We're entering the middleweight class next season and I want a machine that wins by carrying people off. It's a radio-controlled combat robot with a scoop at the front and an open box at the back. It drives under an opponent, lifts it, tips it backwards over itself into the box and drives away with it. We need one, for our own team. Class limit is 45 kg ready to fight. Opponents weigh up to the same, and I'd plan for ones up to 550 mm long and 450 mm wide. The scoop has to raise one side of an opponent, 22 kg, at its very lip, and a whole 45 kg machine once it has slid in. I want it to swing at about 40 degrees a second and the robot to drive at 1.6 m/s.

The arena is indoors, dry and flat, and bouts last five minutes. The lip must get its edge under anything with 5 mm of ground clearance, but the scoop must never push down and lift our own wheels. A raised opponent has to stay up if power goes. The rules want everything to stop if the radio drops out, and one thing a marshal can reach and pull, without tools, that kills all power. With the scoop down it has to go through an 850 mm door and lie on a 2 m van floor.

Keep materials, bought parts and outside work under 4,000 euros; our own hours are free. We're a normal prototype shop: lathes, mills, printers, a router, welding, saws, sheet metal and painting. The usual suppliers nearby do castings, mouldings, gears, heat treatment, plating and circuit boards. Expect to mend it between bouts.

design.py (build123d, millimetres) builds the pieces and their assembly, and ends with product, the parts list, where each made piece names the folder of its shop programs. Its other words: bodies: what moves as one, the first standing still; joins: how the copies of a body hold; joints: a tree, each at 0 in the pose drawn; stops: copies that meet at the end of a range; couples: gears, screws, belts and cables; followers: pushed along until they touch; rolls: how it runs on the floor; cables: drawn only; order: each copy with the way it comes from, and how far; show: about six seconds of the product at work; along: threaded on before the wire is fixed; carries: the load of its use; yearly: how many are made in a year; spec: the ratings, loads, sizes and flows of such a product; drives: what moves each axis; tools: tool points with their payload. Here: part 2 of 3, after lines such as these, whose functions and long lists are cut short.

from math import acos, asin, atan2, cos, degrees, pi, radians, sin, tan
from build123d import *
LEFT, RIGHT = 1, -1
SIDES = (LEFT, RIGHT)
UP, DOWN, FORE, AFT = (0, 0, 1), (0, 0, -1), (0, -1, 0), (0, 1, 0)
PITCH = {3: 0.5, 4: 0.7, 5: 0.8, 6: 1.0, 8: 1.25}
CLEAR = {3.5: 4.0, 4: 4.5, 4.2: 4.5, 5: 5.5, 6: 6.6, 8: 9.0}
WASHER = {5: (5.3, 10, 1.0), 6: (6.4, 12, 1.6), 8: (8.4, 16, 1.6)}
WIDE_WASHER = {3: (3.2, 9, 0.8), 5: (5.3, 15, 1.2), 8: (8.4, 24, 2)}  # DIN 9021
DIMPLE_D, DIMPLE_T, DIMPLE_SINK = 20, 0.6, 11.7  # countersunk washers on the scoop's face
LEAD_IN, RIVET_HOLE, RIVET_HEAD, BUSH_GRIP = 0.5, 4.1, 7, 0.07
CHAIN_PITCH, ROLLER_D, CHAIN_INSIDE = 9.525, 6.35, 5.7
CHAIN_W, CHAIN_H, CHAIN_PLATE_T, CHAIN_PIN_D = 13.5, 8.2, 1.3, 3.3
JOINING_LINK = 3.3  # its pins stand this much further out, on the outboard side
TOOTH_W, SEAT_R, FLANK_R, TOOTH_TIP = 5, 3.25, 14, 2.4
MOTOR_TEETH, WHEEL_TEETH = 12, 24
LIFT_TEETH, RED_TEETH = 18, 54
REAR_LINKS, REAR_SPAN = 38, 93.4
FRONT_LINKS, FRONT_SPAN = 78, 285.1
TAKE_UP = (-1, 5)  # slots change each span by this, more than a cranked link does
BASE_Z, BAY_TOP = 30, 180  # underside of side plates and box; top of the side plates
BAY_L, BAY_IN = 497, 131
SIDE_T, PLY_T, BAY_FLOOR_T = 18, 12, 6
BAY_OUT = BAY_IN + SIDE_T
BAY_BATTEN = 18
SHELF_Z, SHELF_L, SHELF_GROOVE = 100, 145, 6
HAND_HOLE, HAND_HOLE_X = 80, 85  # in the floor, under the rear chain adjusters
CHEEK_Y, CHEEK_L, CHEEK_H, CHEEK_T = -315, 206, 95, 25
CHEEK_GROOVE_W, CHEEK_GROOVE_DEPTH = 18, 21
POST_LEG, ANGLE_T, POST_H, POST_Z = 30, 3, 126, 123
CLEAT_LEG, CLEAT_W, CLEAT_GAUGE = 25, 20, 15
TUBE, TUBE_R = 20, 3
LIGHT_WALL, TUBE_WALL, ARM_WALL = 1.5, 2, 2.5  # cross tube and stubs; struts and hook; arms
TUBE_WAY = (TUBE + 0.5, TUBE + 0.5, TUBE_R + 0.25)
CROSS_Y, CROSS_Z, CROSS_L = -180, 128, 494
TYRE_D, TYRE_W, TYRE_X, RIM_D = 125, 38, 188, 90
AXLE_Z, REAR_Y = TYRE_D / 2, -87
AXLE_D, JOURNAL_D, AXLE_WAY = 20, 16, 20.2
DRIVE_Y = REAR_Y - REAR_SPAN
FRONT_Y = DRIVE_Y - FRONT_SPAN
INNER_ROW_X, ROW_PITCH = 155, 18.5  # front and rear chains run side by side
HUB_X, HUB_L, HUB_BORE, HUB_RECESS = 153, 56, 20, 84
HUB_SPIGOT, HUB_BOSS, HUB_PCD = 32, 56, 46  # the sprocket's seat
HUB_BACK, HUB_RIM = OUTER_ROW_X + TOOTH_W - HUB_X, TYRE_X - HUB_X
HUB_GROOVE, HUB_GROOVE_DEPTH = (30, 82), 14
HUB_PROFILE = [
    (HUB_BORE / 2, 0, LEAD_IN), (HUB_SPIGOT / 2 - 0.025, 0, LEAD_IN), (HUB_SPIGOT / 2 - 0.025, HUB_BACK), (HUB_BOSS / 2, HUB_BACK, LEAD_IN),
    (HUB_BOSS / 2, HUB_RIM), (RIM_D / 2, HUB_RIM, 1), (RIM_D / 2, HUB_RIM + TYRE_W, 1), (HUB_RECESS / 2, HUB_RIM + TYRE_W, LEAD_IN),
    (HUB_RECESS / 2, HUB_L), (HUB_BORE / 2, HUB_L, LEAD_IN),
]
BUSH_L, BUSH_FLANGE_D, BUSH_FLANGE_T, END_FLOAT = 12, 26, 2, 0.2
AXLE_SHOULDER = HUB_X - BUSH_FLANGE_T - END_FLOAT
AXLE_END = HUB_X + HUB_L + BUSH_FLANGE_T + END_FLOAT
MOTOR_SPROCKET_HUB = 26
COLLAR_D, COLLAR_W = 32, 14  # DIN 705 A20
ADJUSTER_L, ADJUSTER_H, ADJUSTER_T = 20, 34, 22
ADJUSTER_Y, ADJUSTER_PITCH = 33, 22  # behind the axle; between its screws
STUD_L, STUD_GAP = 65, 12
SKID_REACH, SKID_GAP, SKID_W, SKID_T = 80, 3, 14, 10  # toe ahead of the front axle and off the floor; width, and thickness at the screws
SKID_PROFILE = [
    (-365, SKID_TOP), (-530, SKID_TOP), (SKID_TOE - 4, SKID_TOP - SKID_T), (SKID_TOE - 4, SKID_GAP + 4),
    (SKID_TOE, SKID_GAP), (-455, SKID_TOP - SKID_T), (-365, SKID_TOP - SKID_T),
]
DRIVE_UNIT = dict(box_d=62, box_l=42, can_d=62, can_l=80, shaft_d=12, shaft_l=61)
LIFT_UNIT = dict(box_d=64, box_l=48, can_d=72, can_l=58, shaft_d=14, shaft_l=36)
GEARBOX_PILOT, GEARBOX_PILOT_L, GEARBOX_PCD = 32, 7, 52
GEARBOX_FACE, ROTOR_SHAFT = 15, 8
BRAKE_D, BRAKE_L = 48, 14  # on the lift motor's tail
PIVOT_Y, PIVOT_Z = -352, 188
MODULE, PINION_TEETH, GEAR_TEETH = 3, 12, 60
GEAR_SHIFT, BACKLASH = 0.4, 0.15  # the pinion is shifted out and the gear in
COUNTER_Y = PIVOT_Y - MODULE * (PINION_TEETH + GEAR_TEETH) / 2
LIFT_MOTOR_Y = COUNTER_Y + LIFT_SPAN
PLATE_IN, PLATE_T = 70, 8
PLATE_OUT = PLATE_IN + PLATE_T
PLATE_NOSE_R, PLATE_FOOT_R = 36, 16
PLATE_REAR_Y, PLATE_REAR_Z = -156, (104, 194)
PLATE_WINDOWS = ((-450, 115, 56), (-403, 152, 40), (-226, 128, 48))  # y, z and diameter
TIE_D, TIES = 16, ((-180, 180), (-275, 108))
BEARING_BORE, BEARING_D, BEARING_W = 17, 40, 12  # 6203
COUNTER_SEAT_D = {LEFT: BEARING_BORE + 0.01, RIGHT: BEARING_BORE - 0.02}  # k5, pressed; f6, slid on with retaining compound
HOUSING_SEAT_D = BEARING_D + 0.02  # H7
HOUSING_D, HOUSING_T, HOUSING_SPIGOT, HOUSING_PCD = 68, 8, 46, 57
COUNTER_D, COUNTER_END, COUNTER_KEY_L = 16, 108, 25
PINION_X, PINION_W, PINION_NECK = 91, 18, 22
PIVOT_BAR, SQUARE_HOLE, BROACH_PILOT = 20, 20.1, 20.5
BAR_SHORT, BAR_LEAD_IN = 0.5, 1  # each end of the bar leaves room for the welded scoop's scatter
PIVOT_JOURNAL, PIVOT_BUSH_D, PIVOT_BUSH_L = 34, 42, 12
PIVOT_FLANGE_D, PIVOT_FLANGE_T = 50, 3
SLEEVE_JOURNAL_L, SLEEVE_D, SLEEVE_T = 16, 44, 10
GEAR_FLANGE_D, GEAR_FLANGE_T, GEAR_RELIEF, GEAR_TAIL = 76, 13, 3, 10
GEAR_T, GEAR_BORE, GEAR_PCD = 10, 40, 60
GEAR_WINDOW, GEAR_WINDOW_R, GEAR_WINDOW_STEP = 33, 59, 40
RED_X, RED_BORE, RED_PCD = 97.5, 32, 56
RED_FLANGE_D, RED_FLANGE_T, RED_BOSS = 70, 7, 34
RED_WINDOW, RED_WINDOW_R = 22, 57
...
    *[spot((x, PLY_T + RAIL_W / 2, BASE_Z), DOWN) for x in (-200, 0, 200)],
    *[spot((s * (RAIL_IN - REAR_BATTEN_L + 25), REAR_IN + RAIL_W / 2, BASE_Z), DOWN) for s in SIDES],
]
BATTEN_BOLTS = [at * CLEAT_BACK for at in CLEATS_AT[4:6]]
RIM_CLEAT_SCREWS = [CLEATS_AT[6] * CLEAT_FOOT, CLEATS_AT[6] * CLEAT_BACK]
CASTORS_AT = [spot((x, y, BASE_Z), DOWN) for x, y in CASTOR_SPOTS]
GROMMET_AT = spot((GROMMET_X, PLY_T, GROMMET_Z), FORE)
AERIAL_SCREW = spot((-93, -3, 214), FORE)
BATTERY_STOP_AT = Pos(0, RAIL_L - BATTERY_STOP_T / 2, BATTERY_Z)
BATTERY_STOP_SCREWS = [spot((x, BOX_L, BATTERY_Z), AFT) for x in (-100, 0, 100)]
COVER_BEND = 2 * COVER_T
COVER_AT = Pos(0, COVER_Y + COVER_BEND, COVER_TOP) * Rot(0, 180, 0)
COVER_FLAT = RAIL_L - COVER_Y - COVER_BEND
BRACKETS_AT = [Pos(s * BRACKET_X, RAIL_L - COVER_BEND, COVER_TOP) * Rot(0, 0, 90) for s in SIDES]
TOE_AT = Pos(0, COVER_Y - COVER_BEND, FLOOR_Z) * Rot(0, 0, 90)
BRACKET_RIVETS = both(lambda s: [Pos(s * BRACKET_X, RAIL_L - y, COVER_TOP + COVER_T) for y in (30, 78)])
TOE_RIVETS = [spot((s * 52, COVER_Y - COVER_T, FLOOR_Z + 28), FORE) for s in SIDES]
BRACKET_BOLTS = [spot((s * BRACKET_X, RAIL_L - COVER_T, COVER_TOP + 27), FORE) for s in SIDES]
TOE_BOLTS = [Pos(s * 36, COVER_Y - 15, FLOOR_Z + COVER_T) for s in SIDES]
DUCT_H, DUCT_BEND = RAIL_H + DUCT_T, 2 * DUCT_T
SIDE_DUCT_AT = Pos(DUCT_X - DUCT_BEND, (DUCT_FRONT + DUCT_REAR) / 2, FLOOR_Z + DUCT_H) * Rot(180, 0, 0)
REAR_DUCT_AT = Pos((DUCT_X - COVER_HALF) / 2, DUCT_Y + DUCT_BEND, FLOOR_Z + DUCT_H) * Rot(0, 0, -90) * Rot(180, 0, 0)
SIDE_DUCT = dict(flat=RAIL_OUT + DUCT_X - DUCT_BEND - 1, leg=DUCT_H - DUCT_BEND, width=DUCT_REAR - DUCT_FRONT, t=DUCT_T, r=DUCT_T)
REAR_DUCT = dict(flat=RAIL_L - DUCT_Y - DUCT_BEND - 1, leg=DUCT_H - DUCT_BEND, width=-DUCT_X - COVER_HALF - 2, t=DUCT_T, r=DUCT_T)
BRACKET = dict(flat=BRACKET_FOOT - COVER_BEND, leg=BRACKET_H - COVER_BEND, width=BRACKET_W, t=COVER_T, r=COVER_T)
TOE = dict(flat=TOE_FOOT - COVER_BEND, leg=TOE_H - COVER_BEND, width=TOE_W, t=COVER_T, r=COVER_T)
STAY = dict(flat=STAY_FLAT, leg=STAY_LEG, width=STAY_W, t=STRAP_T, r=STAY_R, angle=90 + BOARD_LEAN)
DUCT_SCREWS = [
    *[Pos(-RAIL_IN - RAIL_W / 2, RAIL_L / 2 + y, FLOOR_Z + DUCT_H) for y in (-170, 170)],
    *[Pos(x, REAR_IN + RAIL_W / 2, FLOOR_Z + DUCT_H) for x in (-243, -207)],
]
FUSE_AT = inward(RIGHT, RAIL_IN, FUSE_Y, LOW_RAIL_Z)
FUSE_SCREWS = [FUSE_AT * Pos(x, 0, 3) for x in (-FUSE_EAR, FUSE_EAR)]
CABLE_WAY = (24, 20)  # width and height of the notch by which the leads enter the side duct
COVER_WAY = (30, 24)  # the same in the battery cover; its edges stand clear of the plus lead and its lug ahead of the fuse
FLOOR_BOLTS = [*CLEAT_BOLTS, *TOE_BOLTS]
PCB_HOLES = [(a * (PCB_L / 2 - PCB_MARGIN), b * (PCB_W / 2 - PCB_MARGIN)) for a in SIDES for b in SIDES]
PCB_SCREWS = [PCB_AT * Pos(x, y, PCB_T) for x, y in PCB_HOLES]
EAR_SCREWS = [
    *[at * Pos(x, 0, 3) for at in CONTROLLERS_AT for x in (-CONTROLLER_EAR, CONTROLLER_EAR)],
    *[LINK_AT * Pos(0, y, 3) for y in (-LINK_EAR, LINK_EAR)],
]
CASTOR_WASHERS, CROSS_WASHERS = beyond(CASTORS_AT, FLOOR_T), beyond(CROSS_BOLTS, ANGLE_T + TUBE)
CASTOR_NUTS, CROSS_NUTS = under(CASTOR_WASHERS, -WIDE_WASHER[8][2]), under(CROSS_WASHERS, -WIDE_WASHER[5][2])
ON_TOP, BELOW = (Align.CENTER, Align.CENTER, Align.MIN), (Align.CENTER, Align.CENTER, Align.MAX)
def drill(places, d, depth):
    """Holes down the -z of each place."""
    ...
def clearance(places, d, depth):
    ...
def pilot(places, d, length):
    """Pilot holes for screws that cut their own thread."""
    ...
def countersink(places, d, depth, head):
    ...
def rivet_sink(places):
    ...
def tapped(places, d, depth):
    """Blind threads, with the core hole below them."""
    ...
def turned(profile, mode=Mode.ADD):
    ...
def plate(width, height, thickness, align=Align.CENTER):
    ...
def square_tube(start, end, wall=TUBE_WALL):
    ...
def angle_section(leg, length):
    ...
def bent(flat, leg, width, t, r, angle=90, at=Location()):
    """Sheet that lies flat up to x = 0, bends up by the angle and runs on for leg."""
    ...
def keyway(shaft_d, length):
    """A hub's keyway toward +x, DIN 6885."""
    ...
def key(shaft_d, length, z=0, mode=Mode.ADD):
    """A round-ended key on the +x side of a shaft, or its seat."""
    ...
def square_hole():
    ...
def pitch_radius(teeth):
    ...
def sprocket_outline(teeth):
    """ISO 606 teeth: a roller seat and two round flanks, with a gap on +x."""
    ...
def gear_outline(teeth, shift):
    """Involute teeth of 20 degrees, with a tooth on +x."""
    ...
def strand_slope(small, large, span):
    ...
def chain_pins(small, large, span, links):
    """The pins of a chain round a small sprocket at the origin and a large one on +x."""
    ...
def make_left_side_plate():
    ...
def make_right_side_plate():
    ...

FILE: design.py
def make_bay_floor():
    with BuildPart() as floor:
        plate(2 * BAY_OUT, BAY_L, BAY_FLOOR_T)
        with Locations(*[(side * HAND_HOLE_X, BAY_L / 2 + REAR_Y + ADJUSTER_Y) for side in SIDES]):
            Hole(HAND_HOLE / 2)
        countersink(within(BAY_FLOOR_AT, BAY_SCREWS + BAY_BATTEN_SCREWS), 4, BAY_FLOOR_T, 8)
        clearance(within(BAY_FLOOR_AT, SKID_SCREWS), 4, SKID_T + BAY_FLOOR_T)
    return floor.part


def make_bay_batten():
    with BuildPart() as batten:
        Box(2 * BAY_IN, BAY_BATTEN, BAY_BATTEN)
        pilot(within(BAY_BATTEN_AT, BAY_BATTEN_SCREWS), 4, 20)
    return batten.part


def make_shelf():
    with BuildPart() as shelf:
        plate(2 * (BAY_IN + SHELF_GROOVE), SHELF_L, PLY_T)
        pilot(within(SHELF_AT, SHELF_SCREWS), 4, 35)
        pilot(within(SHELF_AT, EAR_SCREWS), 3.5, 16)
        pilot(within(SHELF_AT, PCB_SCREWS), 2.9, 20)
    return shelf.part


def cheek_groove(way):
    """The two ends of the groove in which one strand of the long chain runs."""
    slope = strand_slope(MOTOR_TEETH, WHEEL_TEETH, FRONT_SPAN)
    ends = (-CHEEK_L / 2 - CHEEK_GROOVE_W, CHEEK_L / 2 + CHEEK_GROOVE_W)
    return [(x, way * (pitch_radius(MOTOR_TEETH) / cos(slope) + (DRIVE_Y - CHEEK_Y - x) * tan(slope))) for x in ends]


def make_cheek():
    with BuildPart() as cheek:
        plate(CHEEK_L, CHEEK_H, CHEEK_T)
        with BuildSketch():
            for way in (-1, 1):
                SlotArc(Edge.make_line(*cheek_groove(way)), CHEEK_GROOVE_W)
        extrude(amount=CHEEK_GROOVE_DEPTH, mode=Mode.SUBTRACT)
        countersink(within(CHEEKS_AT[0], CHEEK_SCREWS), 4, CHEEK_T, 8)
    return cheek.part


def make_skid():
    with BuildPart() as skid:
        with BuildSketch():
            Polygon(*SKID_PROFILE, align=None)
        extrude(amount=SKID_W)
        countersink(within(SKIDS_AT[0], SKID_SCREWS), 4, SKID_T, 8)
    return skid.part


def make_bay_post():
    with BuildPart() as post:
        angle_section(POST_LEG, POST_H)
        clearance(within(POSTS_AT[0], POST_BOLTS + BOX_BOLTS), 8, SIDE_T)
    return post.part


def make_cleat():
    with BuildPart() as cleat:
        angle_section(CLEAT_LEG, CLEAT_W)
        clearance([CLEAT_FOOT, CLEAT_BACK], 5, ANGLE_T)
    return cleat.part


def make_cross_tube():
    with BuildPart() as tube:
        square_tube(0, CROSS_L, LIGHT_WALL)
        drill(within(CROSS_AT, CROSS_BOLTS), CRUSH_HOLE, ANGLE_T + TUBE)
    return tube.part


# ---------------------------------------------------------------- wheels


def make_axle():
    journal = JOURNAL_D / 2 - 0.05
    half = [(AXLE_D / 2, AXLE_SHOULDER, LEAD_IN), (journal, AXLE_SHOULDER), (journal, AXLE_END, LEAD_IN), (0, AXLE_END)]
    with BuildPart() as axle:
        turned([*[(r, -z, *rest) for r, z, *rest in half[::-1]], *half])
        tapped([spot((0, 0, AXLE_END), UP), spot((0, 0, -AXLE_END), DOWN)], 8, 17)
        drill([radial(Pos(), AXLE_D / 2, side * (BAY_IN - STUD_GAP)) for side in SIDES], 8, AXLE_D)
    return axle.part


def make_adjuster_block():
    with BuildPart() as block:
        plate(ADJUSTER_L, ADJUSTER_H, ADJUSTER_T)
        clearance([radial(Pos(), ADJUSTER_L / 2, STUD_GAP)], 8, ADJUSTER_L)
        tapped([spot((0, way * ADJUSTER_PITCH / 2, 0), DOWN) for way in (-1, 1)], 5, 14)
    return block.part


def make_wheel_hub():
    with BuildPart() as hub:
        turned(HUB_PROFILE)
        with BuildSketch(Plane.XY.offset(HUB_L)):
            Circle(HUB_GROOVE[1] / 2)
            Circle(HUB_GROOVE[0] / 2, mode=Mode.SUBTRACT)
        extrude(amount=-HUB_GROOVE_DEPTH, mode=Mode.SUBTRACT)
        tapped(circle_of(spot((0, 0, HUB_BACK), DOWN), HUB_PCD, 4), 5, 13)
    return hub.part


def flanged_bush(bore, outside, length, flange_d, flange_t):
    """Pressed into its seat and greased; the flange stands on z = 0."""
    seat = (outside + BUSH_GRIP) / 2
    with BuildPart() as bush:
        turned([
            (bore / 2, -length), (seat, -length, LEAD_IN), (seat, 0),
            (flange_d / 2, 0), (flange_d / 2, flange_t, LEAD_IN), (bore / 2, flange_t, LEAD_IN),
        ])
    return bush.part


def make_wheel_bush():
    return flanged_bush(JOURNAL_D, HUB_BORE, BUSH_L, BUSH_FLANGE_D, BUSH_FLANGE_T)


def make_wheel_spacer():
    with BuildPart() as spacer:
        turned([(HUB_SPIGOT / 2, 0), (HUB_BOSS / 2, 0, LEAD_IN), (HUB_BOSS / 2, ROW_PITCH, LEAD_IN), (HUB_SPIGOT / 2, ROW_PITCH, LEAD_IN)])
        clearance(circle_of(Pos(0, 0, ROW_PITCH), HUB_PCD, 4), 5, ROW_PITCH)
    return spacer.part


def make_wheel_sprocket():
    with BuildPart() as sprocket:
        extrude(sprocket_outline(WHEEL_TEETH), TOOTH_W)
        Hole(HUB_SPIGOT / 2)
        clearance(circle_of(Pos(0, 0, TOOTH_W), HUB_PCD, 4), 5, TOOTH_W)
    return sprocket.part


def hub_sprocket(teeth, bore, hub_d, length, screw_d, screw_z):
    with BuildPart() as sprocket:
        extrude(sprocket_outline(teeth), TOOTH_W)
        turned([(0, TOOTH_W), (hub_d / 2, TOOTH_W), (hub_d / 2, length, LEAD_IN), (0, length)])
        Hole(bore / 2)
        keyway(bore, length)
        drill([radial(Pos(), hub_d / 2, screw_z)], screw_d, (hub_d - bore) / 2)
    return sprocket.part


def make_motor_sprocket():
    return hub_sprocket(MOTOR_TEETH, DRIVE_UNIT["shaft_d"], MOTOR_SPROCKET_HUB, ROW_PITCH, 4, MOTOR_SET_Z)


# ---------------------------------------------------------------- lift


def make_lift_plate():
    """Both plates are alike: the right one carries the gearmotor, the left one the stop, the switches and the lock."""
    frame, top, nose, foot = PLATES_AT[0], PIVOT_Z + PLATE_NOSE_R, COUNTER_Y - PLATE_NOSE_R, AXLE_Z - PLATE_FOOT_R
    corners = {
        (nose, top): PLATE_NOSE_R, (nose, AXLE_Z + 45): 60, (FRONT_Y - TAKE_UP[1] - 13, foot): PLATE_FOOT_R, (FRONT_Y + 40, foot): 60,
        (PLATE_REAR_Y, PLATE_REAR_Z[0]): 12, (PLATE_REAR_Y, PLATE_REAR_Z[1]): 12, (LIFT_MOTOR_Y + 24, top): 60,
    }
    with BuildPart() as lift_plate:
        with BuildSketch() as outline:
            Polygon(*corners, align=None)
            for point, radius in corners.items():
                fillet(outline.vertices().sort_by_distance(point)[0], radius)
            for y, z, d in PLATE_SEATS + PLATE_WINDOWS:
                with Locations((y, z)):
                    Circle(d / 2, mode=Mode.SUBTRACT)
            for ends, width in [*PLATE_SLOTS, *[(ends, CLEAR[5]) for ends in LIFT_SCREW_SLOTS]]:
                SlotArc(Edge.make_line(*ends), width, mode=Mode.SUBTRACT)
            with Locations((CROSS_Y, CROSS_Z)):
                RectangleRounded(*TUBE_WAY, mode=Mode.SUBTRACT)
        extrude(amount=PLATE_T)
        drill(within(frame, HOUSING_SCREWS + PLATE_CLEAT_SCREWS), 5, HOUSING_T + PLATE_T)
        clearance(within(frame, TIE_SCREWS), 6, PLATE_T)
        drill(within(frame, [LOCK_SEAT, LOCK_BOLT]), 8, PLATE_T)
        clearance(within(frame, STOP_SCREWS), 8, PLATE_T)
        drill(within(frame, SWITCH_SCREWS), SETTING_HOLE, SWITCH_T + PLATE_T)
    return lift_plate.part


def make_tie_rod():
    with BuildPart() as rod:
        turned([(0, -PLATE_IN), (TIE_D / 2, -PLATE_IN, LEAD_IN), (TIE_D / 2, PLATE_IN, LEAD_IN), (0, PLATE_IN)])
        tapped([spot((0, 0, PLATE_IN), UP), spot((0, 0, -PLATE_IN), DOWN)], 6, 15)
    return rod.part


def make_bearing_housing():
    floor, seat, spigot = PLATE_T - BEARING_W, HOUSING_SEAT_D / 2, HOUSING_SPIGOT / 2 - 0.02
    with BuildPart() as housing:
        turned([
            (BEARING_D / 2 - 3, -HOUSING_T), (HOUSING_D / 2, -HOUSING_T, LEAD_IN), (HOUSING_D / 2, 0, LEAD_IN), (spigot, 0),
            (spigot, PLATE_T, LEAD_IN), (seat, PLATE_T, LEAD_IN), (seat, floor), (BEARING_D / 2 - 3, floor),
        ])
        clearance(circle_of(Pos(), HOUSING_PCD, 4), 5, HOUSING_T)
    return housing.part


def make_countershaft():
    left, right = (COUNTER_SEAT_D[side] / 2 for side in SIDES)
    plain, neck, inner = COUNTER_D / 2 - 0.01, PINION_NECK / 2, PLATE_OUT - BEARING_W - 1
    with BuildPart() as shaft:
        turned([
            (0, -COUNTER_END), (plain, -COUNTER_END, LEAD_IN), (plain, 0.5 - PLATE_OUT), (right, 1.5 - PLATE_OUT), (right, -inner),
            (plain, 2 - inner), (plain, inner - 2), (left, inner), (left, PLATE_OUT), (neck, PLATE_OUT), (neck, PINION_X), (0, PINION_X),
        ])
        extrude(Plane.XY.offset(PINION_X) * gear_outline(PINION_TEETH, GEAR_SHIFT), PINION_W)
        fillet(shaft.edges().sort_by_distance((neck, 0, PINION_X)).filter_by(GeomType.CIRCLE)[0], 1.5)
        key(COUNTER_D, COUNTER_KEY_L, within(COUNTER_AT, [COUNTER_KEY_AT])[0].position.Z, Mode.SUBTRACT)
    return shaft.part


def make_red_sprocket_hub():
    face, length, spigot = RED_X - PLATE_OUT, COUNTER_END - PLATE_OUT, RED_BORE / 2 - 0.025
    with BuildPart() as hub:
        turned([
            (COUNTER_D / 2, 0), (11.5, 0), (11.5, 2), (RED_BOSS / 2, 2, LEAD_IN), (RED_BOSS / 2, face - RED_FLANGE_T),
            (RED_FLANGE_D / 2, face - RED_FLANGE_T, LEAD_IN), (RED_FLANGE_D / 2, face, LEAD_IN), (spigot, face), (spigot, length, LEAD_IN), (COUNTER_D / 2, length),
        ])
        keyway(COUNTER_D, length)
        drill([radial(Pos(), RED_BOSS / 2, RED_SET_Z)], 5, (RED_BOSS - COUNTER_D) / 2)
        drill(within(RED_HUB_AT, RED_SCREWS), 6, TOOTH_W + RED_FLANGE_T)
    return hub.part


def make_red_sprocket():
    with BuildPart() as sprocket:
        extrude(sprocket_outline(RED_TEETH), TOOTH_W)
        Hole(RED_BORE / 2)
        with PolarLocations(RED_WINDOW_R, 12, 15):
            Hole(RED_WINDOW / 2)
        clearance(within(RED_AT, RED_SCREWS), 6, TOOTH_W)
    return sprocket.part


def make_lift_sprocket():
    return hub_sprocket(LIFT_TEETH, LIFT_UNIT["shaft_d"], LIFT_SPROCKET_HUB, LIFT_SPROCKET_L, 5, LIFT_SET_Z)


def make_pivot_bush():
    return flanged_bush(PIVOT_JOURNAL, PIVOT_BUSH_D, PIVOT_BUSH_L, PIVOT_FLANGE_D, PIVOT_FLANGE_T)


def make_pivot_bar():
    end = ARM_IN - BAR_SHORT
    with BuildPart() as bar:
        Box(PIVOT_BAR, PIVOT_BAR, 2 * end)
        chamfer(bar.edges().filter_by(Plane.XY), BAR_LEAD_IN)
        tapped([spot((0, 0, end), UP), spot((0, 0, -end), DOWN)], 6, 18)
    return bar.part


def make_pivot_sleeve():
    journal = PIVOT_JOURNAL / 2 - 0.06
    with BuildPart() as sleeve:
        turned([(0, -SLEEVE_JOURNAL_L), (journal, -SLEEVE_JOURNAL_L, LEAD_IN), (journal, 0), (SLEEVE_D / 2, 0, LEAD_IN), (SLEEVE_D / 2, SLEEVE_T, LEAD_IN), (0, SLEEVE_T)])
        square_hole()
        drill([radial(Pos(), SLEEVE_D / 2, SLEEVE_T / 2)], 5, SLEEVE_D / 2)
    return sleeve.part


def make_gear_hub():
    journal, spigot, length = PIVOT_JOURNAL / 2 - 0.06, GEAR_BORE / 2 - 0.02, GEAR_FLANGE_T + GEAR_T + GEAR_TAIL
    with BuildPart() as hub:
        turned([
            (0, -SLEEVE_JOURNAL_L), (journal, -SLEEVE_JOURNAL_L, LEAD_IN), (journal, 0), (SLEEVE_D / 2, 0, LEAD_IN), (SLEEVE_D / 2, GEAR_RELIEF),
            (GEAR_FLANGE_D / 2, GEAR_RELIEF, LEAD_IN), (GEAR_FLANGE_D / 2, GEAR_FLANGE_T, LEAD_IN), (spigot, GEAR_FLANGE_T), (spigot, length, LEAD_IN), (0, length),
        ])
        square_hole()
        drill([radial(Pos(), GEAR_BORE / 2, GEAR_SET_Z)], 5, GEAR_BORE / 2)
        drill(within(GEAR_HUB_AT, GEAR_SCREWS), 8, GEAR_T + GEAR_FLANGE_T)
    return hub.part


def make_lift_gear():
    with BuildPart() as gear:
        extrude(gear_outline(GEAR_TEETH, -GEAR_SHIFT), GEAR_T)
        Hole(GEAR_BORE / 2)
        clearance(within(GEAR_AT, GEAR_SCREWS + DOG_SCREWS), 8, GEAR_T)
        drill(within(GEAR_AT, LOCK_HOLES), LOCK_HOLE, GEAR_T)
        with Locations(*[polar(GEAR_WINDOW_R, DOG_ANGLES[1] - DROOP + GEAR_WINDOW_STEP * k) for k in (1, 2, 4, 5, 6, 7, 8)]):
            Hole(GEAR_WINDOW / 2)
    return gear.part


def make_stop_dog():
    """About the pivot, lying along +x."""
    near, far = DOG_REACH
    rim = [polar(DOG_RIM_R, way * DOG_RIM) for way in (-1, 0, 1)]
    with BuildPart() as dog:
        with BuildSketch():
            with BuildLine():
                Polyline(rim[2], polar(far, DOG_FACE), polar(near, DOG_FACE), polar(near, -DOG_FACE), polar(far, -DOG_FACE), rim[0])
                ThreePointArc(*rim)
            make_face()
        extrude(amount=STOP_T)
        drill([Pos(radius, 0, STOP_T) for radius in DOG_SCREW_R], 8, STOP_T)
    return dog.part


def make_stop_block():
    near, far = STOP_REACH
    corners = [Rot(0, 0, way * STOP_FACE) * Pos(-way * PAD_T, -radius) for way, radius in ((-1, near), (-1, far), (1, far), (1, near))]
    with BuildPart() as block:
        with BuildSketch():
            Polygon(*[at.position for at in corners], align=None)
        extrude(amount=STOP_T)
        drill(within(STOP_AT, STOP_SCREWS), 8, PLATE_T + STOP_T)
    return block.part


def make_stop_pad():
    """Polyurethane of 95 Shore A."""
    with BuildPart() as pad:
        plate(PAD_L, PAD_W, PAD_T - SHIM_T)
    return pad.part


def make_stop_shim():
    """The pack of shims under a pad, at its middle thickness."""
    with BuildPart() as shim:
        plate(PAD_L, PAD_W, SHIM_T)
    return shim.part


# ---------------------------------------------------------------- scoop


def make_lever():
    with BuildPart() as lever:
        with BuildSketch():
            Circle(LEVER_R)
            Polygon((0, LEVER_R), (0, -LEVER_R), (LEVER_HOLES[1], -TUBE / 2), (LEVER_HOLES[1], TUBE / 2), align=None)
            with Locations((LEVER_L / 2, 0)):
                SlotCenterToCenter(LEVER_L, TUBE)
        extrude(amount=LEVER_T)
        square_hole()
        clearance([Pos(u, 0, LEVER_T) for u in LEVER_HOLES], 6, LEVER_T)
    return lever.part


def make_arm(stations):
    with BuildPart() as arm:
        square_tube(-ARM_TAIL, ARM_L, ARM_WALL)
        drill([radial(Pos(), TUBE / 2, u) for u in stations], CRUSH_HOLE, TUBE)
    return arm.part


def make_left_arm():
    return make_arm((0, *LEVER_HOLES, HOOK_U))


def make_right_arm():
    return make_arm((0, *LEVER_HOLES))


def make_strut():
    with BuildPart() as strut:
        square_tube(0, -PANEL_W - TUBE / 2)
        drill([spot((0, TUBE / 2, 40), AFT)], 3, 2 * TUBE_WALL)  # vent for welding
    return strut.part


def make_stub():
    with BuildPart() as stub:
        square_tube(0, STUB_L + TUBE, LIGHT_WALL)
        split(bisect_by=Plane((0, 0, STUB_L), (1, 0, 0), (0, sin(radians(STUB_MITRE)), cos(radians(STUB_MITRE)))), keep=Keep.BOTTOM)
    return stub.part


def make_hook():
    with BuildPart() as hook:
        square_tube(-HOOK_TAIL, HOOK_L)
        drill(within(HOOK_AT, ARM_WASHERS[-1:]), CRUSH_HOLE, TUBE)
        clearance(within(HOOK_AT, TIP_BOLTS), 5, TUBE)
    return hook.part


def make_hook_tip():
    with BuildPart() as tip:
        turned(TIP_PROFILE)
        clearance(within(TIP_AT, TIP_BOLTS), 5, TUBE)
    return tip.part


def make_crush_sleeve():
    with BuildPart() as sleeve:
        Cylinder(CRUSH_D / 2, TUBE, align=ON_TOP)
        Hole(CRUSH_D / 2 - CRUSH_WALL)
    return sleeve.part


def make_strap():
    with BuildPart() as strap:
        with BuildSketch() as outline:
            Rectangle(2 * ARM_OUT, STRAP_W)
            with Locations(*[(x, (STRUT_U - TONGUE_U) / 2) for x in TONGUE_X]):
                SlotCenterToCenter(TONGUE_U - STRUT_U, TONGUE_W, rotation=90)
            fillet([v for v in outline.vertices() if abs(v.Y + STRAP_W / 2) < 0.01], 4)
        extrude(amount=STRAP_T)
        drill(within(STRAP_AT, PANEL_BOLTS), 5, DIMPLE_T + PANEL_T + STRAP_T)
    return strap.part


def make_stay():
    with BuildPart() as stay:
        bent(**STAY)
        drill(within(STAYS_AT[0], STAY_SCREWS), 5, PANEL_T + STRAP_T)
        clearance(within(STAYS_AT[0], BOARD_BOLTS), 5, PLY_T + STRAP_T)
    return stay.part


def scoop_outline(front, rear):
    """The strip of the scoop between these two distances from its edge, with the left corner cut off."""
    with BuildSketch() as outline:
        Polygon((-PANEL_HALF, 0), (CORNER_X, 0), (PANEL_HALF, LIP_U - CORNER_U), (PANEL_HALF, LIP_U), (-PANEL_HALF, LIP_U), align=None)
        with Locations((0, (front + rear) / 2)):
            Rectangle(2 * PANEL_HALF, rear - front, mode=Mode.INTERSECT)
    return outline.sketch


def make_scoop_panel():
    with BuildPart() as panel:
        extrude(scoop_outline(LIP_W - LIP_LAP, LIP_U - PANEL_REAR), PANEL_T)
        countersink(within(PANEL_AT, under(PANEL_BOLTS, DIMPLE_T)), 5, PANEL_T, DIMPLE_SINK)
        countersink(within(PANEL_AT, STAY_SCREWS), 5, PANEL_T, 11.2)
        drill(within(PANEL_AT, LIP_RIVETS), RIVET_HOLE, LIP_T)
        rivet_sink(within(PANEL_AT, beyond(LIP_RIVETS, LIP_T)))
    return panel.part


def make_lip():
    with BuildPart() as lip:
        extrude(scoop_outline(0, LIP_W), LIP_T)
        extrude(scoop_outline(LIP_W - LIP_LAP, LIP_W), PANEL_T, mode=Mode.SUBTRACT)
        with BuildSketch(Plane.YZ):
            Polygon((0, LIP_EDGE), (LIP_BEVEL, LIP_T), (0, LIP_T), align=None)
        extrude(amount=PANEL_HALF, both=True, mode=Mode.SUBTRACT)
        drill(within(PANEL_AT, LIP_RIVETS), RIVET_HOLE, LIP_T)
        rivet_sink(within(PANEL_AT, LIP_RIVETS))
    return lip.part


def make_back_board():
    with BuildPart() as board:
        plate(2 * PANEL_HALF, BOARD_H, PLY_T, (Align.CENTER, Align.MIN))
        countersink(within(BOARD_AT, BOARD_BOLTS), 5, PLY_T, 11.2)
        pilot(within(BOARD_AT, [BUFFER_SCREW]), 4.2, 15)
    return board.part


# ---------------------------------------------------------------- box


def make_top_rail():
    """Both rails are drilled alike; the right one takes the corner cleat."""
    with BuildPart() as rail:
        Box(RAIL_W, RAIL_L, RAIL_H)
        countersink(within(TOP_RAILS_AT[0], RAIL_SCREWS), 4, RAIL_W, 8)
        pilot(within(TOP_RAILS_AT[0], SIDE_WALL_SCREWS), 3.5, 16)
        pilot(within(TOP_RAILS_AT[1], RIM_CLEAT_SCREWS), 4.2, 13)
    return rail.part


def make_low_rail():
    """Both rails are drilled alike; the right one takes the fuse and the side duct."""
    with BuildPart() as rail:
        Box(RAIL_W, RAIL_L, RAIL_H)
        countersink(within(LOW_RAILS_AT[0], RAIL_SCREWS), 4, RAIL_W, 8)
        pilot(within(LOW_RAILS_AT[0], SIDE_WALL_SCREWS), 3.5, 16)
        pilot(within(LOW_RAILS_AT[0], BOX_FLOOR_SCREWS), 4.2, 32)
        pilot(within(LOW_RAILS_AT[1], DUCT_SCREWS + FUSE_SCREWS), 3.5, 13)
    return rail.part


def make_rear_rail():
    with BuildPart() as rail:
        Box(2 * RAIL_IN, RAIL_W, RAIL_H)
        countersink(within(REAR_RAIL_AT, RIM_BOLTS), 4, RAIL_W, 8.96)
        clearance(within(REAR_RAIL_AT, REAR_POST_SCREWS), 4.2, WALL_T + RAIL_W)
    return rail.part


def make_rear_batten():
    with BuildPart() as batten:
        Box(REAR_BATTEN_L, RAIL_W, RAIL_H)
        clearance(within(REAR_BATTENS_AT[0], REAR_POST_SCREWS), 4.2, WALL_T + RAIL_W)
        clearance(within(REAR_BATTENS_AT[0], BATTEN_BOLTS), 5, ANGLE_T + RAIL_W)
        pilot(within(REAR_BATTENS_AT[0], BOX_FLOOR_SCREWS), 4.2, 32)
        pilot(within(REAR_BATTENS_AT[1], DUCT_SCREWS), 3.5, 13)
    return batten.part


def make_front_batten():
    with BuildPart() as batten:
        Box(2 * (RAIL_IN - BOX_POST), RAIL_W, RAIL_H)
        pilot(within(FRONT_BATTEN_AT, FRONT_BATTEN_SCREWS), 4, 25)
        pilot(within(FRONT_BATTEN_AT, BOX_FLOOR_SCREWS), 4.2, 32)
    return batten.part


def make_stile():
    with BuildPart() as stile:
        Box(RAIL_W, STILE_W, BOX_POST_H - 2 * RAIL_H)
        countersink(within(STILES_AT[0], STILE_SCREWS), 4, RAIL_W, 8)
    return stile.part


def make_front_post():
    with BuildPart() as post:
        Box(BOX_POST, BOX_POST, BOX_POST_H)
        pilot(within(FRONT_POSTS_AT[0], RAIL_SCREWS + STILE_SCREWS + FRONT_POST_SCREWS), 4, 35)
    return post.part

def make_rear_post():
    with BuildPart() as post:
        Box(BOX_POST, BOX_POST, BOX_POST_H)
        pilot(within(REAR_POSTS_AT[0], RAIL_SCREWS), 4, 35)
        pilot(within(REAR_POSTS_AT[0], REAR_POST_SCREWS), 4.2, 45)
        pilot(within(REAR_POSTS_AT[1], RIM_CLEAT_SCREWS), 4.2, 13)
    return post.part


def make_corner_block():
    with BuildPart() as block:
        Box(BOX_POST, BOX_POST, BLOCK_H)
        pilot(within(BLOCKS_AT[0], BLOCK_SCREWS), 4, 35)
    return block.part


def make_lipping():
    with BuildPart() as lipping:
        Box(2 * RAIL_IN, PLY_T, LIPPING_H)
    return lipping.part


def make_front_wall():
    with BuildPart() as wall:
        plate(2 * RAIL_IN, BOX_TOP - LIPPING_H - BASE_Z, PLY_T, (Align.CENTER, Align.MIN))
        countersink(within(FRONT_WALL_AT, FRONT_POST_SCREWS + BLOCK_SCREWS + FRONT_BATTEN_SCREWS), 4, PLY_T, 8)
        clearance(within(FRONT_WALL_AT, BOX_BOLTS), 8, SIDE_T)
        drill(within(FRONT_WALL_AT, under([GROMMET_AT], -PLY_T)), GROMMET_D, PLY_T)
        pilot(within(FRONT_WALL_AT, [AERIAL_SCREW]), 4.2, 16)
    return wall.part


def make_side_wall():
    with BuildPart() as wall:
        plate(RAIL_L - SIDE_WALL_Y, SIDE_WALL_H, WALL_T, Align.MIN)
        clearance(within(SIDE_WALLS_AT[0], SIDE_WALL_SCREWS), 3.5, WALL_T)
    return wall.part


def make_rear_wall():
    with BuildPart() as wall:
        plate(2 * BOX_HALF, BOX_TOP - BASE_Z, WALL_T, (Align.CENTER, Align.MIN))
        clearance(within(REAR_WALL_AT, RIM_BOLTS + REAR_POST_SCREWS), 4, 30)
        clearance(within(REAR_WALL_AT, BATTEN_BOLTS + BRACKET_BOLTS), 5, 30)
        clearance(within(REAR_WALL_AT, SILL_SCREWS + BATTERY_STOP_SCREWS), 3.5, WALL_T)
    return wall.part


def make_box_floor():
    with BuildPart() as floor:
        plate(2 * RAIL_OUT, RAIL_L - PLY_T, FLOOR_T)
        clearance(within(BOX_FLOOR_AT, BOX_FLOOR_SCREWS), 4.2, FLOOR_T)
        clearance(within(BOX_FLOOR_AT, FLOOR_BOLTS), 5, ANGLE_T + FLOOR_T)
        clearance(within(BOX_FLOOR_AT, CASTORS_AT), 8, FLOOR_T)
    return floor.part


def make_rear_sill():
    with BuildPart() as sill:
        Box(SILL_L, RAIL_W, SILL_H)
        pilot(within(SILL_AT, SILL_SCREWS), 3.5, 16)
    return sill.part


def make_battery_stop():
    with BuildPart() as stop:
        Box(2 * BATTERY_L, BATTERY_STOP_T, BATTERY_STOP_H)
        pilot(within(BATTERY_STOP_AT, BATTERY_STOP_SCREWS), 3.5, 16)
    return stop.part


def make_battery_cover():
    """Drawn as it is bent: on its top, with the flanges up."""
    half, flange = COVER_HALF - COVER_BEND, dict(leg=COVER_H - COVER_BEND, t=COVER_T, r=COVER_T)
    with BuildPart() as cover:
        for side in SIDES:
            bent(flat=half, width=COVER_FLAT, at=Pos(side * half, COVER_FLAT / 2) * END_FOR_END[side], **flange)
        bent(flat=COVER_FLAT, width=2 * half, at=Rot(0, 0, -90), **flange)
        with Locations((COVER_HALF, COVER_FLAT, COVER_H)):
            Box(COVER_T, *COVER_WAY, align=Align.MAX, mode=Mode.SUBTRACT)
        drill(within(COVER_AT, BRACKET_RIVETS + TOE_RIVETS), RIVET_HOLE, 2 * COVER_T)
    return cover.part


def make_cover_bracket():
    with BuildPart() as bracket:
        bent(**BRACKET)
        drill(within(BRACKETS_AT[0], BRACKET_RIVETS), RIVET_HOLE, COVER_T)
        clearance(within(BRACKETS_AT[0], BRACKET_BOLTS), 5, COVER_T)
    return bracket.part


def make_toe_bracket():
    with BuildPart() as bracket:
        bent(**TOE)
        drill(within(TOE_AT, TOE_RIVETS), RIVET_HOLE, COVER_T)
        clearance(within(TOE_AT, TOE_BOLTS), 5, COVER_T)
    return bracket.part


def make_side_duct():
    with BuildPart() as duct:
        bent(**SIDE_DUCT)
        with Locations((DUCT_BEND, -SIDE_DUCT["width"] / 2, DUCT_H)):
            Box(DUCT_T, *CABLE_WAY, align=(Align.MAX, Align.MIN, Align.MAX), mode=Mode.SUBTRACT)
        clearance(within(SIDE_DUCT_AT, DUCT_SCREWS), 3.5, DUCT_T)
    return duct.part


def make_rear_duct():
    with BuildPart() as duct:
        bent(**REAR_DUCT)
        clearance(within(REAR_DUCT_AT, DUCT_SCREWS), 3.5, DUCT_T)
    return duct.part


def make_power_board():
    with BuildPart() as board:
        plate(PCB_L, PCB_W, PCB_T)
        with Locations(*PCB_HOLES):
            Hole(1.6)
    return board.part


# ---------------------------------------------------------------- bought parts


def ring(bore, outside, thickness):
    with BuildPart() as part:
        Cylinder(outside / 2, thickness, align=ON_TOP)
        Hole(bore / 2)
    return part.part


def shank(d, length):
    turned([(0, 0), (0, -length), (d / 2, -length, 0.12 * d), (d / 2, 0)])


def hexagon(across, height, z=0, mode=Mode.ADD):
    with BuildSketch(Plane.XY.offset(z)) as outline:
        RegularPolygon(across / 2, 6, major_radius=False)
    extrude(outline.sketch, height, mode=mode)


def recess(d, top):
    with Locations((0, 0, top)):
        for turn in (0, 90):
            Box(d, 0.22 * d, 0.3 * d, rotation=(0, 0, turn), align=BELOW, mode=Mode.SUBTRACT)


def cap_screw(d, length):
    head = {5: 8.5, 6: 10, 8: 13}[d]
    with BuildPart() as screw:
        shank(d, length)
        turned([(0, 0), (head / 2, 0), (head / 2, d, 0.09 * d), (0, d)])
        hexagon(min(d - 1, 6), -0.55 * d, d, Mode.SUBTRACT)
    return screw.part


def button_screw(d, length):
    head, height = {5: 9.5, 6: 10.5}[d], 0.55 * d
    with BuildPart() as screw:
        shank(d, length)
        turned([(0, 0), (head / 2, 0), (head / 2, 0.15 * height), (0.44 * head, 0.45 * height), (0.22 * head, height), (0, height)])
        hexagon(d - 2, -0.3 * d, height, Mode.SUBTRACT)
    return screw.part


def sunk_screw(d, length):
    with BuildPart() as screw:
        shank(d, length)
        Cone(d / 2, 1.12 * d, 0.62 * d, align=BELOW)
        hexagon(0.62 * d, -0.44 * d, 0, Mode.SUBTRACT)
    return screw.part


def hex_bolt(d, length):
    with BuildPart() as bolt:
        shank(d, length)
        hexagon(*{3: (5.5, 2), 5: (8, 3.5), 6: (10, 4), 8: (13, 5.3)}[d])
    return bolt.part


def set_screw(d, length):
    with BuildPart() as screw:
        shank(d, length)
        hexagon(d / 2, -0.39 * length, 0, Mode.SUBTRACT)
    return screw.part


def wood_screw(d, length):
    with BuildPart() as screw:
        turned([(0, 0), (0, -length), (0.15, -length), (d / 2, 1.2 * d - length), (d / 2, -d / 2), (d, 0)])
        recess(d, 0)
    return screw.part


def tapping_screw(d, length):
    with BuildPart() as screw:
        turned([(0, -length), (0.1 * d, -length), (d / 2, 0.8 * d - length), (d / 2, 0), (0.95 * d, 0), (0.95 * d, 0.48 * d), (0.64 * d, 0.83 * d), (0, 0.83 * d)])
        recess(d, 0.83 * d)
    return screw.part


def lock_nut(d):
    across, height, overall = {3: (5.5, 2.4, 4), 4: (7, 3.2, 5), 5: (8, 4.7, 6.2), 6: (10, 5.2, 7), 8: (13, 6.8, 9.2)}[d]
    with BuildPart() as nut:
        hexagon(across, height)
        turned([(0, height), (0.47 * across, height), (0.4 * across, overall), (0, overall)])
        Hole(d / 2)
    return nut.part


def plain_nut(d):
    with BuildPart() as nut:
        hexagon(*{8: (13, 6.8)}[d])
        Hole(d / 2)
    return nut.part


def stud(d, length):
    with BuildPart() as rod:
        shank(d, length)
    return rod.part


def make_dimple_washer():
    """The screw's head ends flush with its top, z = 0."""
    bore, head, sink = CLEAR[5] / 2, 1.12 * 5, DIMPLE_SINK / 2
    with BuildPart() as washer:
        turned([(bore, bore - head), (bore, bore - sink - DIMPLE_T), (sink, -DIMPLE_T), (DIMPLE_D / 2, -DIMPLE_T), (DIMPLE_D / 2, 0, DIMPLE_T / 2), (head, 0)])
    return washer.part


def flush_rivet(grip):
    """As set: a countersunk head at each end."""
    head, sink = RIVET_HEAD / 2, RIVET_HEAD / 2 - 2
    with BuildPart() as rivet:
        turned([(0, 0), (0, -grip), (head, -grip), (2, sink - grip), (2, -sink), (head, 0)])
    return rivet.part


def solid_rivet(grip):
    with BuildPart() as rivet:
        turned([(0, 2.4), (0, -grip - 2.4), (2.2, -grip - 1.7), (3.5, -grip), (2, -grip), (2, 0), (3.5, 0), (2.2, 1.7)])
    return rivet.part


def make_collar():
    with BuildPart() as collar:
        turned([(AXLE_D / 2 + 0.02, 0), (COLLAR_D / 2, 0, LEAD_IN), (COLLAR_D / 2, COLLAR_W, LEAD_IN), (AXLE_D / 2 + 0.02, COLLAR_W)])
        drill([radial(Pos(), COLLAR_D / 2, COLLAR_W / 2)], 6, COLLAR_D / 2)
    return collar.part


def make_counter_key():
    with BuildPart() as part:
        key(COUNTER_D, COUNTER_KEY_L)
    return part.part


def make_tyre():
    with BuildPart() as tyre:
        Cylinder(TYRE_D / 2, TYRE_W, align=ON_TOP)
        fillet(tyre.edges().filter_by(GeomType.CIRCLE), 7)
        Hole(RIM_D / 2 + 0.05)
        for z in (TYRE_W / 2 - 7, TYRE_W / 2 + 5):
            turned([(TYRE_D / 2 - 2, z), (TYRE_D / 2, z), (TYRE_D / 2, z + 2), (TYRE_D / 2 - 2, z + 2)], Mode.SUBTRACT)
    return tyre.part


def roller_chain(small, large, span, links):
    """Its middle plane is z = 0; the clip of its joining link is on the +z side, halfway along a strand."""
    pins = chain_pins(small, large, span, links)
    middles = [Pos((Vector(a) + Vector(b)) / 2) * Rot(0, 0, degrees(atan2(b[1] - a[1], b[0] - a[0]))) for a, b in zip(pins, pins[1:] + pins[:1])]
    with BuildPart() as roller:
        Cylinder(ROLLER_D / 2, CHAIN_INSIDE)
        Cylinder(CHAIN_PIN_D / 2, CHAIN_W)
    solids = [at * roller.solid() for at in map(Pos, pins)]
    for layer in (0, 1):
        with BuildPart() as side_bar:
            with BuildSketch():
                SlotCenterToCenter(CHAIN_PITCH, CHAIN_H - layer)
            extrude(amount=CHAIN_PLATE_T / 2, both=True)
        solids += [at * Pos(0, 0, side * (CHAIN_INSIDE / 2 + (layer + 0.5) * CHAIN_PLATE_T)) * side_bar.solid() for at in middles[layer::2] for side in SIDES]
    with BuildPart() as clip:
        with BuildSketch(Plane.XY.offset(CHAIN_W / 2)):
            SlotCenterToCenter(CHAIN_PITCH, ROLLER_D)
        extrude(amount=0.5)
        with GridLocations(CHAIN_PITCH, 0, 2, 1):
            Cylinder(CHAIN_PIN_D / 2 - 0.1, CHAIN_W / 2 + JOINING_LINK, align=ON_TOP)
    return Part() + [*solids, middles[links // 8 * 2 - 1] * clip.solid()]


def gearbox(box_d, box_l, shaft_d, **unit):
    """The case of a planetary gearbox: its mounting face is z = 0, and the shaft points to +z."""
    bore = shaft_d / 2 + 0.02
    with BuildPart() as case:
        turned([
            (bore, GEARBOX_PILOT_L), (bore, -GEARBOX_FACE), (box_d / 2 - 6, -GEARBOX_FACE), (box_d / 2 - 6, 4 - box_l), (8, 4 - box_l), (8, -box_l),
            (box_d / 2, -box_l, 1), (box_d / 2, 0, 1), (GEARBOX_PILOT / 2 - 0.02, 0), (GEARBOX_PILOT / 2 - 0.02, GEARBOX_PILOT_L, LEAD_IN),
        ])
        drill(circle_of(Pos(), GEARBOX_PCD, 4), 5, GEARBOX_FACE - 1)
    return case.part


def gearbox_output(box_d, box_l, shaft_d, shaft_l, **unit):
    """Keyed shaft, carrier and planets."""
    carrier, ring_r = -GEARBOX_FACE - 0.2, box_d / 2 - 6.5
    with BuildPart() as output:
        turned([(0, shaft_l), (0, carrier - 8), (ring_r - 1, carrier - 8), (ring_r - 1, carrier), (shaft_d / 2 - 0.01, carrier), (shaft_d / 2 - 0.01, shaft_l, LEAD_IN)])
        with Locations((0, 0, carrier - 8)), PolarLocations((ring_r + ROTOR_SHAFT / 2 + 0.5) / 2, 3):
            Cylinder((ring_r - ROTOR_SHAFT / 2 - 0.5) / 2, box_l + carrier - 13, align=BELOW)
        length = min(shaft_l - 14, 36)
        key(shaft_d, length, shaft_l - 1 - length / 2)
    return output.part


def motor_terminals(box_l, can_d, can_l, **unit):
    return [spot((can_d / 2 + 5, y, 8 - box_l - can_l), (1, 0, 0)) for y in (-7, 7)]


def motor_can(box_l, can_d, can_l, braked=False, **unit):
    """Can, magnets and end bells, with two terminals on +x; a brake takes the place of the rear boss."""
    bore, front, rear = ROTOR_SHAFT / 2 + 0.03, -box_l, -box_l - can_l
    boss = [(bore, rear)] if braked else [(bore, rear - 5), (11, rear - 5, 1), (11, rear)]
    with BuildPart() as can:
        turned([(bore, front), (bore, front - 6), (can_d / 2 - 9, front - 6), (can_d / 2 - 9, rear + 4), (bore, rear + 4), *boss, (can_d / 2, rear, 3), (can_d / 2, front, 1)])
        with Locations(*motor_terminals(box_l, can_d, can_l)):
            Cylinder(2.5, 8, align=BELOW)
    return can.part


BRAKE_LEAD = radial(Pos(), BRAKE_D / 2 + 3, -BRAKE_L / 2)


def make_brake():
    """Springs close it, and 24 V opens it."""
    bore = ROTOR_SHAFT / 2 + 0.03
    with BuildPart() as brake:
        turned([(bore, 0), (bore, -BRAKE_L), (BRAKE_D / 2, -BRAKE_L, 1), (BRAKE_D / 2, 0)])
        with Locations(BRAKE_LEAD):
            Cylinder(3, 5, align=BELOW)
    return brake.part


def armature(box_l, can_d, can_l, **unit):
    """Shaft with its sun pinion, iron and commutator."""
    shaft, iron, front, rear = ROTOR_SHAFT / 2, can_d / 2 - 9.5, -box_l, -box_l - can_l
    with BuildPart() as rotor:
        turned([
            (0, -GEARBOX_FACE - 9), (0, rear - 4), (shaft, rear - 4), (shaft, rear + 4.2), (10, rear + 4.2), (10, rear + 16), (iron, rear + 16, 3),
            (iron, front - 9, 3), (7, front - 9), (7, front - 6.2), (shaft, front - 6.2), (shaft, -GEARBOX_FACE - 9),
        ])
    return rotor.part


def make_limit_switch():
    """Its face is y = 0; two ears on it hold the lever, which slopes away from the case when free and rests on the button when home."""
    (hinge_x, hinge_y), (strip_t, strip_w) = SWITCH_HINGE, LEVER_STRIP
    with BuildPart() as switch:
        Box(SWITCH_L, SWITCH_H, SWITCH_T, align=(Align.CENTER, Align.MAX, Align.CENTER))
        with Locations((hinge_x, 0)):
            Box(3.8, 2 * hinge_y + 0.6, SWITCH_T - 2, align=(Align.CENTER, Align.MIN, Align.CENTER))
            Box(3.8, 2 * hinge_y + 0.6, strip_w + 0.2, align=(Align.CENTER, Align.MIN, Align.CENTER), mode=Mode.SUBTRACT)
        with Locations(Pos(*SWITCH_HINGE) * Rot(0, 0, lever_angle(ROLLER_HOME)) * Pos(4, -strip_t / 2)):
            Box(2.8, 2 * hinge_y, strip_w, align=(Align.CENTER, Align.MAX, Align.CENTER))
        with Locations(SWITCH_HINGE):
            Cylinder(LEVER_PIN / 2 + 0.05, SWITCH_T, mode=Mode.SUBTRACT)
        with Locations(*SWITCH_HOLES):
            Cylinder(1.55, SWITCH_T, mode=Mode.SUBTRACT)
    return switch.part


def make_switch_lever():
    """From its hinge along +x."""
    with BuildPart() as lever:
        Cylinder(LEVER_PIN / 2, SWITCH_T - 2)
        Box(SWITCH_ARM, *LEVER_STRIP, align=(Align.MIN, Align.CENTER, Align.CENTER))
        with Locations((SWITCH_ARM, 0)):
            Cylinder(SWITCH_ROLLER / 2, SWITCH_ROLLER)
    return lever.part


def make_castor():
    """The case of a ball transfer unit; it seats on z = 0, with its M8 stud toward -z."""
    centre, mouth = CASTOR_H - CASTOR_BALL / 2, CASTOR_H - 5
    with BuildPart() as case:
        shank(8, CASTOR_STUD)
        turned([(0, 0), (CASTOR_D / 2, 0, LEAD_IN), (CASTOR_D / 2, mouth, 4), (0, mouth)])
        with Locations((0, 0, centre)):
            Sphere(CASTOR_BALL / 2 + 0.03, mode=Mode.SUBTRACT)
    return case.part


def make_castor_ball():
    with BuildPart() as ball:
        Sphere(CASTOR_BALL / 2)
    return ball.part


def battery_pole(pole):
    return spot((POLE_X, BATTERY_W + POLE_H, pole * POLE_Z), AFT)


def make_battery():
    """On its side, with the terminals and their bolts to the rear."""
    with BuildPart() as battery:
        Box(BATTERY_L, BATTERY_W, BATTERY_H, align=(Align.CENTER, Align.MIN, Align.CENTER))
        fillet(battery.edges().filter_by(Axis.Y), 3)
        with Locations(battery_pole(1), battery_pole(-1)):
            Cylinder(POLE_D / 2, POLE_H, align=BELOW)
    return battery.part


def make_battery_pad():
    # drawn as the cover squeezes it
    with BuildPart() as pad:
        plate(FOAM_L, FOAM_W, FOAM_T)
    return pad.part


def make_battery_fuse():
    """A MIDI fuse under the lid of its holder; the leads enter at the ends."""
    with BuildPart() as holder:
        Box(FUSE_L, FUSE_W, FUSE_W, align=ON_TOP)
        fillet(holder.edges().filter_by(Axis.X).group_by(Axis.Z)[-1], 3)
        Box(2 * FUSE_EAR + 10, 14, 3, align=ON_TOP)
        clearance(within(FUSE_AT, FUSE_SCREWS), 3.5, 3)
    return holder.part


def make_cable_tie():
    """The leads run along x."""
    with BuildPart() as tie:
        plate(TIE_BASE, TIE_BASE, TIE_BASE_T)
        with BuildSketch(Plane.YZ), Locations((0, TIE_H)):
            Circle(TIE_LOOP / 2 + 1.2)
            Circle(TIE_LOOP / 2 - 0.1, mode=Mode.SUBTRACT)
        extrude(amount=1.8, both=True)
    return tie.part


SIGNAL_SOCKETS = [Pos(x, -9, 22) for x in TERMINAL_X]


def make_controller():
    """Terminals from -x: supply minus, supply plus and the motor's two; sockets for the receiver, a brake and two limit switches."""
    with BuildPart() as controller:
        Box(2 * CONTROLLER_EAR + 10, 16, 3, align=ON_TOP)
        Box(58, 64, 16, align=ON_TOP)
        with Locations((0, 15, 0)), GridLocations(7, 0, 9, 1):
            Box(2, 34, 38, align=ON_TOP)
        with Locations((0, TERMINAL_Y, 0)):
            Box(56, 14, TERMINAL_Z - 3, align=ON_TOP)
            with Locations(*[(x, 0, 0) for x in TERMINAL_X]):
                Cylinder(4, TERMINAL_Z, align=ON_TOP)
        with Locations(*SIGNAL_SOCKETS):
            Box(10, 5, 6, align=BELOW)
        clearance([Pos(x, 0, 3) for x in (-CONTROLLER_EAR, CONTROLLER_EAR)], 3.5, 3)
    return controller.part


RECEIVER_SOCKETS = [Pos(x, 11, 20) for x in (-15, -5, 5, 15)]


def make_receiver():
    with BuildPart() as receiver:
        Box(46, 32, 16, align=ON_TOP)
        fillet(receiver.edges().filter_by(Axis.Z), 3)
        with Locations(*RECEIVER_SOCKETS):
            Box(8, 4, 4, align=BELOW)
    return receiver.part


def make_receiver_pad():
    with BuildPart() as pad:
        plate(40, 28, 3)
    return pad.part


def make_link_socket():
    with BuildPart() as socket:
        Box(16, 2 * LINK_EAR + 10, 3, align=ON_TOP)
        Box(48, 34, LINK_H, align=ON_TOP)
        with Locations((-LINK_STUD, 0), (LINK_STUD, 0)):
            Cylinder(4, LINK_H + 5, align=ON_TOP)
        with Locations((0, 0, LINK_H)):
            Box(12, 24, 10, align=BELOW, mode=Mode.SUBTRACT)
        clearance([Pos(0, y, 3) for y in (-LINK_EAR, LINK_EAR)], 3.5, 3)
    return socket.part


def make_link():
    """A plug with a loop of heavy wire."""
    with BuildPart() as link:
        Box(12, 24, 22, align=ON_TOP)
        with BuildLine(Plane.YZ) as loop:
            FilletPolyline((-8, 22), (-8, 56), (8, 56), (8, 22), radius=7.5)
        with BuildSketch(Plane.XY.offset(22)):
            with Locations((0, -8)):
                Circle(3)
        sweep(path=loop.wire())
    return link.part


def make_grommet():
    with BuildPart() as grommet:
        turned([(8, -2, 1), (14, -2, 1), (14, 0), (GROMMET_D / 2, 0), (GROMMET_D / 2, PLY_T), (14, PLY_T), (14, PLY_T + 2, 1), (8, PLY_T + 2, 1)])
    return grommet.part


def make_buffer():
    with BuildPart() as buffer:
        turned([(2.25, 0), (18, 0), (15, 36, 3), (6, 36), (6, 7), (2.25, 7)])
    return buffer.part


# ---------------------------------------------------------------- assembly

if __name__ == "__main__":
    cheek, skid, bay_post, cleat, axle, collar = make_cheek(), make_skid(), make_bay_post(), make_cleat(), make_axle(), make_collar()
    wheel_hub, tyre, wheel_bush, wheel_spacer, wheel_sprocket = make_wheel_hub(), make_tyre(), make_wheel_bush(), make_wheel_spacer(), make_wheel_sprocket()
    drive_gearbox, drive_output, drive_motor, drive_armature = (part(**DRIVE_UNIT) for part in (gearbox, gearbox_output, motor_can, armature))
    motor_sprocket, adjuster_block, adjuster_stud, adjuster_nut = make_motor_sprocket(), make_adjuster_block(), stud(8, STUD_L), plain_nut(8)
    front_chain, rear_chain = roller_chain(MOTOR_TEETH, WHEEL_TEETH, FRONT_SPAN, FRONT_LINKS), roller_chain(MOTOR_TEETH, WHEEL_TEETH, REAR_SPAN, REAR_LINKS)
    lift_plate, tie_rod, housing, pivot_bush = make_lift_plate(), make_tie_rod(), make_bearing_housing(), make_pivot_bush()
    inner_ring, outer_ring = ring(BEARING_BORE, 24.4, BEARING_W), ring(24.8, BEARING_D, BEARING_W)
    stop_dog, stop_pad, stop_shim, limit_switch, switch_lever = make_stop_dog(), make_stop_pad(), make_stop_shim(), make_limit_switch(), make_switch_lever()
    lever, strut, stub, stay, crush_sleeve = make_lever(), make_strut(), make_stub(), make_stay(), make_crush_sleeve()
    top_rail, low_rail, stile, front_post, rear_post = make_top_rail(), make_low_rail(), make_stile(), make_front_post(), make_rear_post()
    corner_block, rear_batten, side_wall, castor, castor_ball = make_corner_block(), make_rear_batten(), make_side_wall(), make_castor(), make_castor_ball()
    battery, battery_pad, cover_bracket, rivet = make_battery(), make_battery_pad(), make_cover_bracket(), solid_rivet(2 * COVER_T)
    controller, board_spacer, lip_rivet = make_controller(), ring(3.2, 6, PCB_LIFT), flush_rivet(LIP_T)
    wood = {length: wood_screw(4, length) for length in (20, 25, 35, 40)}
    tapping = {size: tapping_screw(*size) for size in ((2.9, 16), (3.5, 13), (3.5, 16), (4.2, 13), (4.2, 16), (4.2, 32), (4.2, 45), (4.8, 16))}
    cap = {size: cap_screw(*size) for size in ((5, 10), (5, 16), (5, 20), (5, 35), (6, 20), (8, 20), (8, 25), (8, 35))}
    button = {size: button_screw(*size) for size in ((5, 16), (5, 20), (5, 35), (6, 12))}
    sunk = {size: sunk_screw(*size) for size in ((4, 60), (5, 10), (5, 25), (5, 30))}
    bolt = {size: hex_bolt(*size) for size in ((3, 25), (5, 30), (6, 35), (6, 40), (6, 55), (8, 16), (8, 30), (8, 35))}
    grub = {size: set_screw(*size) for size in ((4, 5), (5, 10), (6, 8))}
    nut = {d: lock_nut(d) for d in PITCH}
    washer = {d: ring(*sizes) for d, sizes in WASHER.items()}
    wide_washer = {d: ring(*sizes) for d, sizes in WIDE_WASHER.items()}
    dimple_washer, cable_tie = make_dimple_washer(), make_cable_tie()

    assembly = Compound(children=[
        BAY_FLOOR_AT * make_bay_floor(),  # Bay floor-1
        SIDE_PLATE_AT[LEFT] * make_left_side_plate(),  # Left side plate-1
        SIDE_PLATE_AT[RIGHT] * make_right_side_plate(),  # Right side plate-1
        BAY_BATTEN_AT * make_bay_batten(),  # Bay batten-1
        SHELF_AT * make_shelf(),  # Shelf-1
        *[at * skid for at in SKIDS_AT],  # Skid
        *[at * cheek for at in CHEEKS_AT],  # Cheek
        *[at * bay_post for at in POSTS_AT],  # Bay post
        CROSS_AT * make_cross_tube(),  # Cross tube-1
        *[at * cleat for at in CLEATS_AT],  # Cleat
        *[at * wood[35] for at in BAY_SCREWS],  # Bay screw
        *[at * wood[20] for at in BAY_BATTEN_SCREWS],  # Bay batten screw
        *[at * wood[35] for at in SHELF_SCREWS],  # Shelf screw
        *[at * wood[40] for at in SKID_SCREWS],  # Skid screw
        *[at * wood[40] for at in CHEEK_SCREWS],  # Cheek screw
        *[at * cap[5, 10] for at in PLATE_CLEAT_SCREWS],  # Cleat screw
        *[at * cap[5, 35] for at in CROSS_BOLTS],  # Cross tube bolt
        *[at * wide_washer[5] for at in CROSS_WASHERS],  # Cross tube washer
        *[at * nut[5] for at in CROSS_NUTS],  # Cross tube nut
        *[at * tapping[4.8, 16] for at in SIDE_CLEAT_SCREWS],  # Side cleat screw
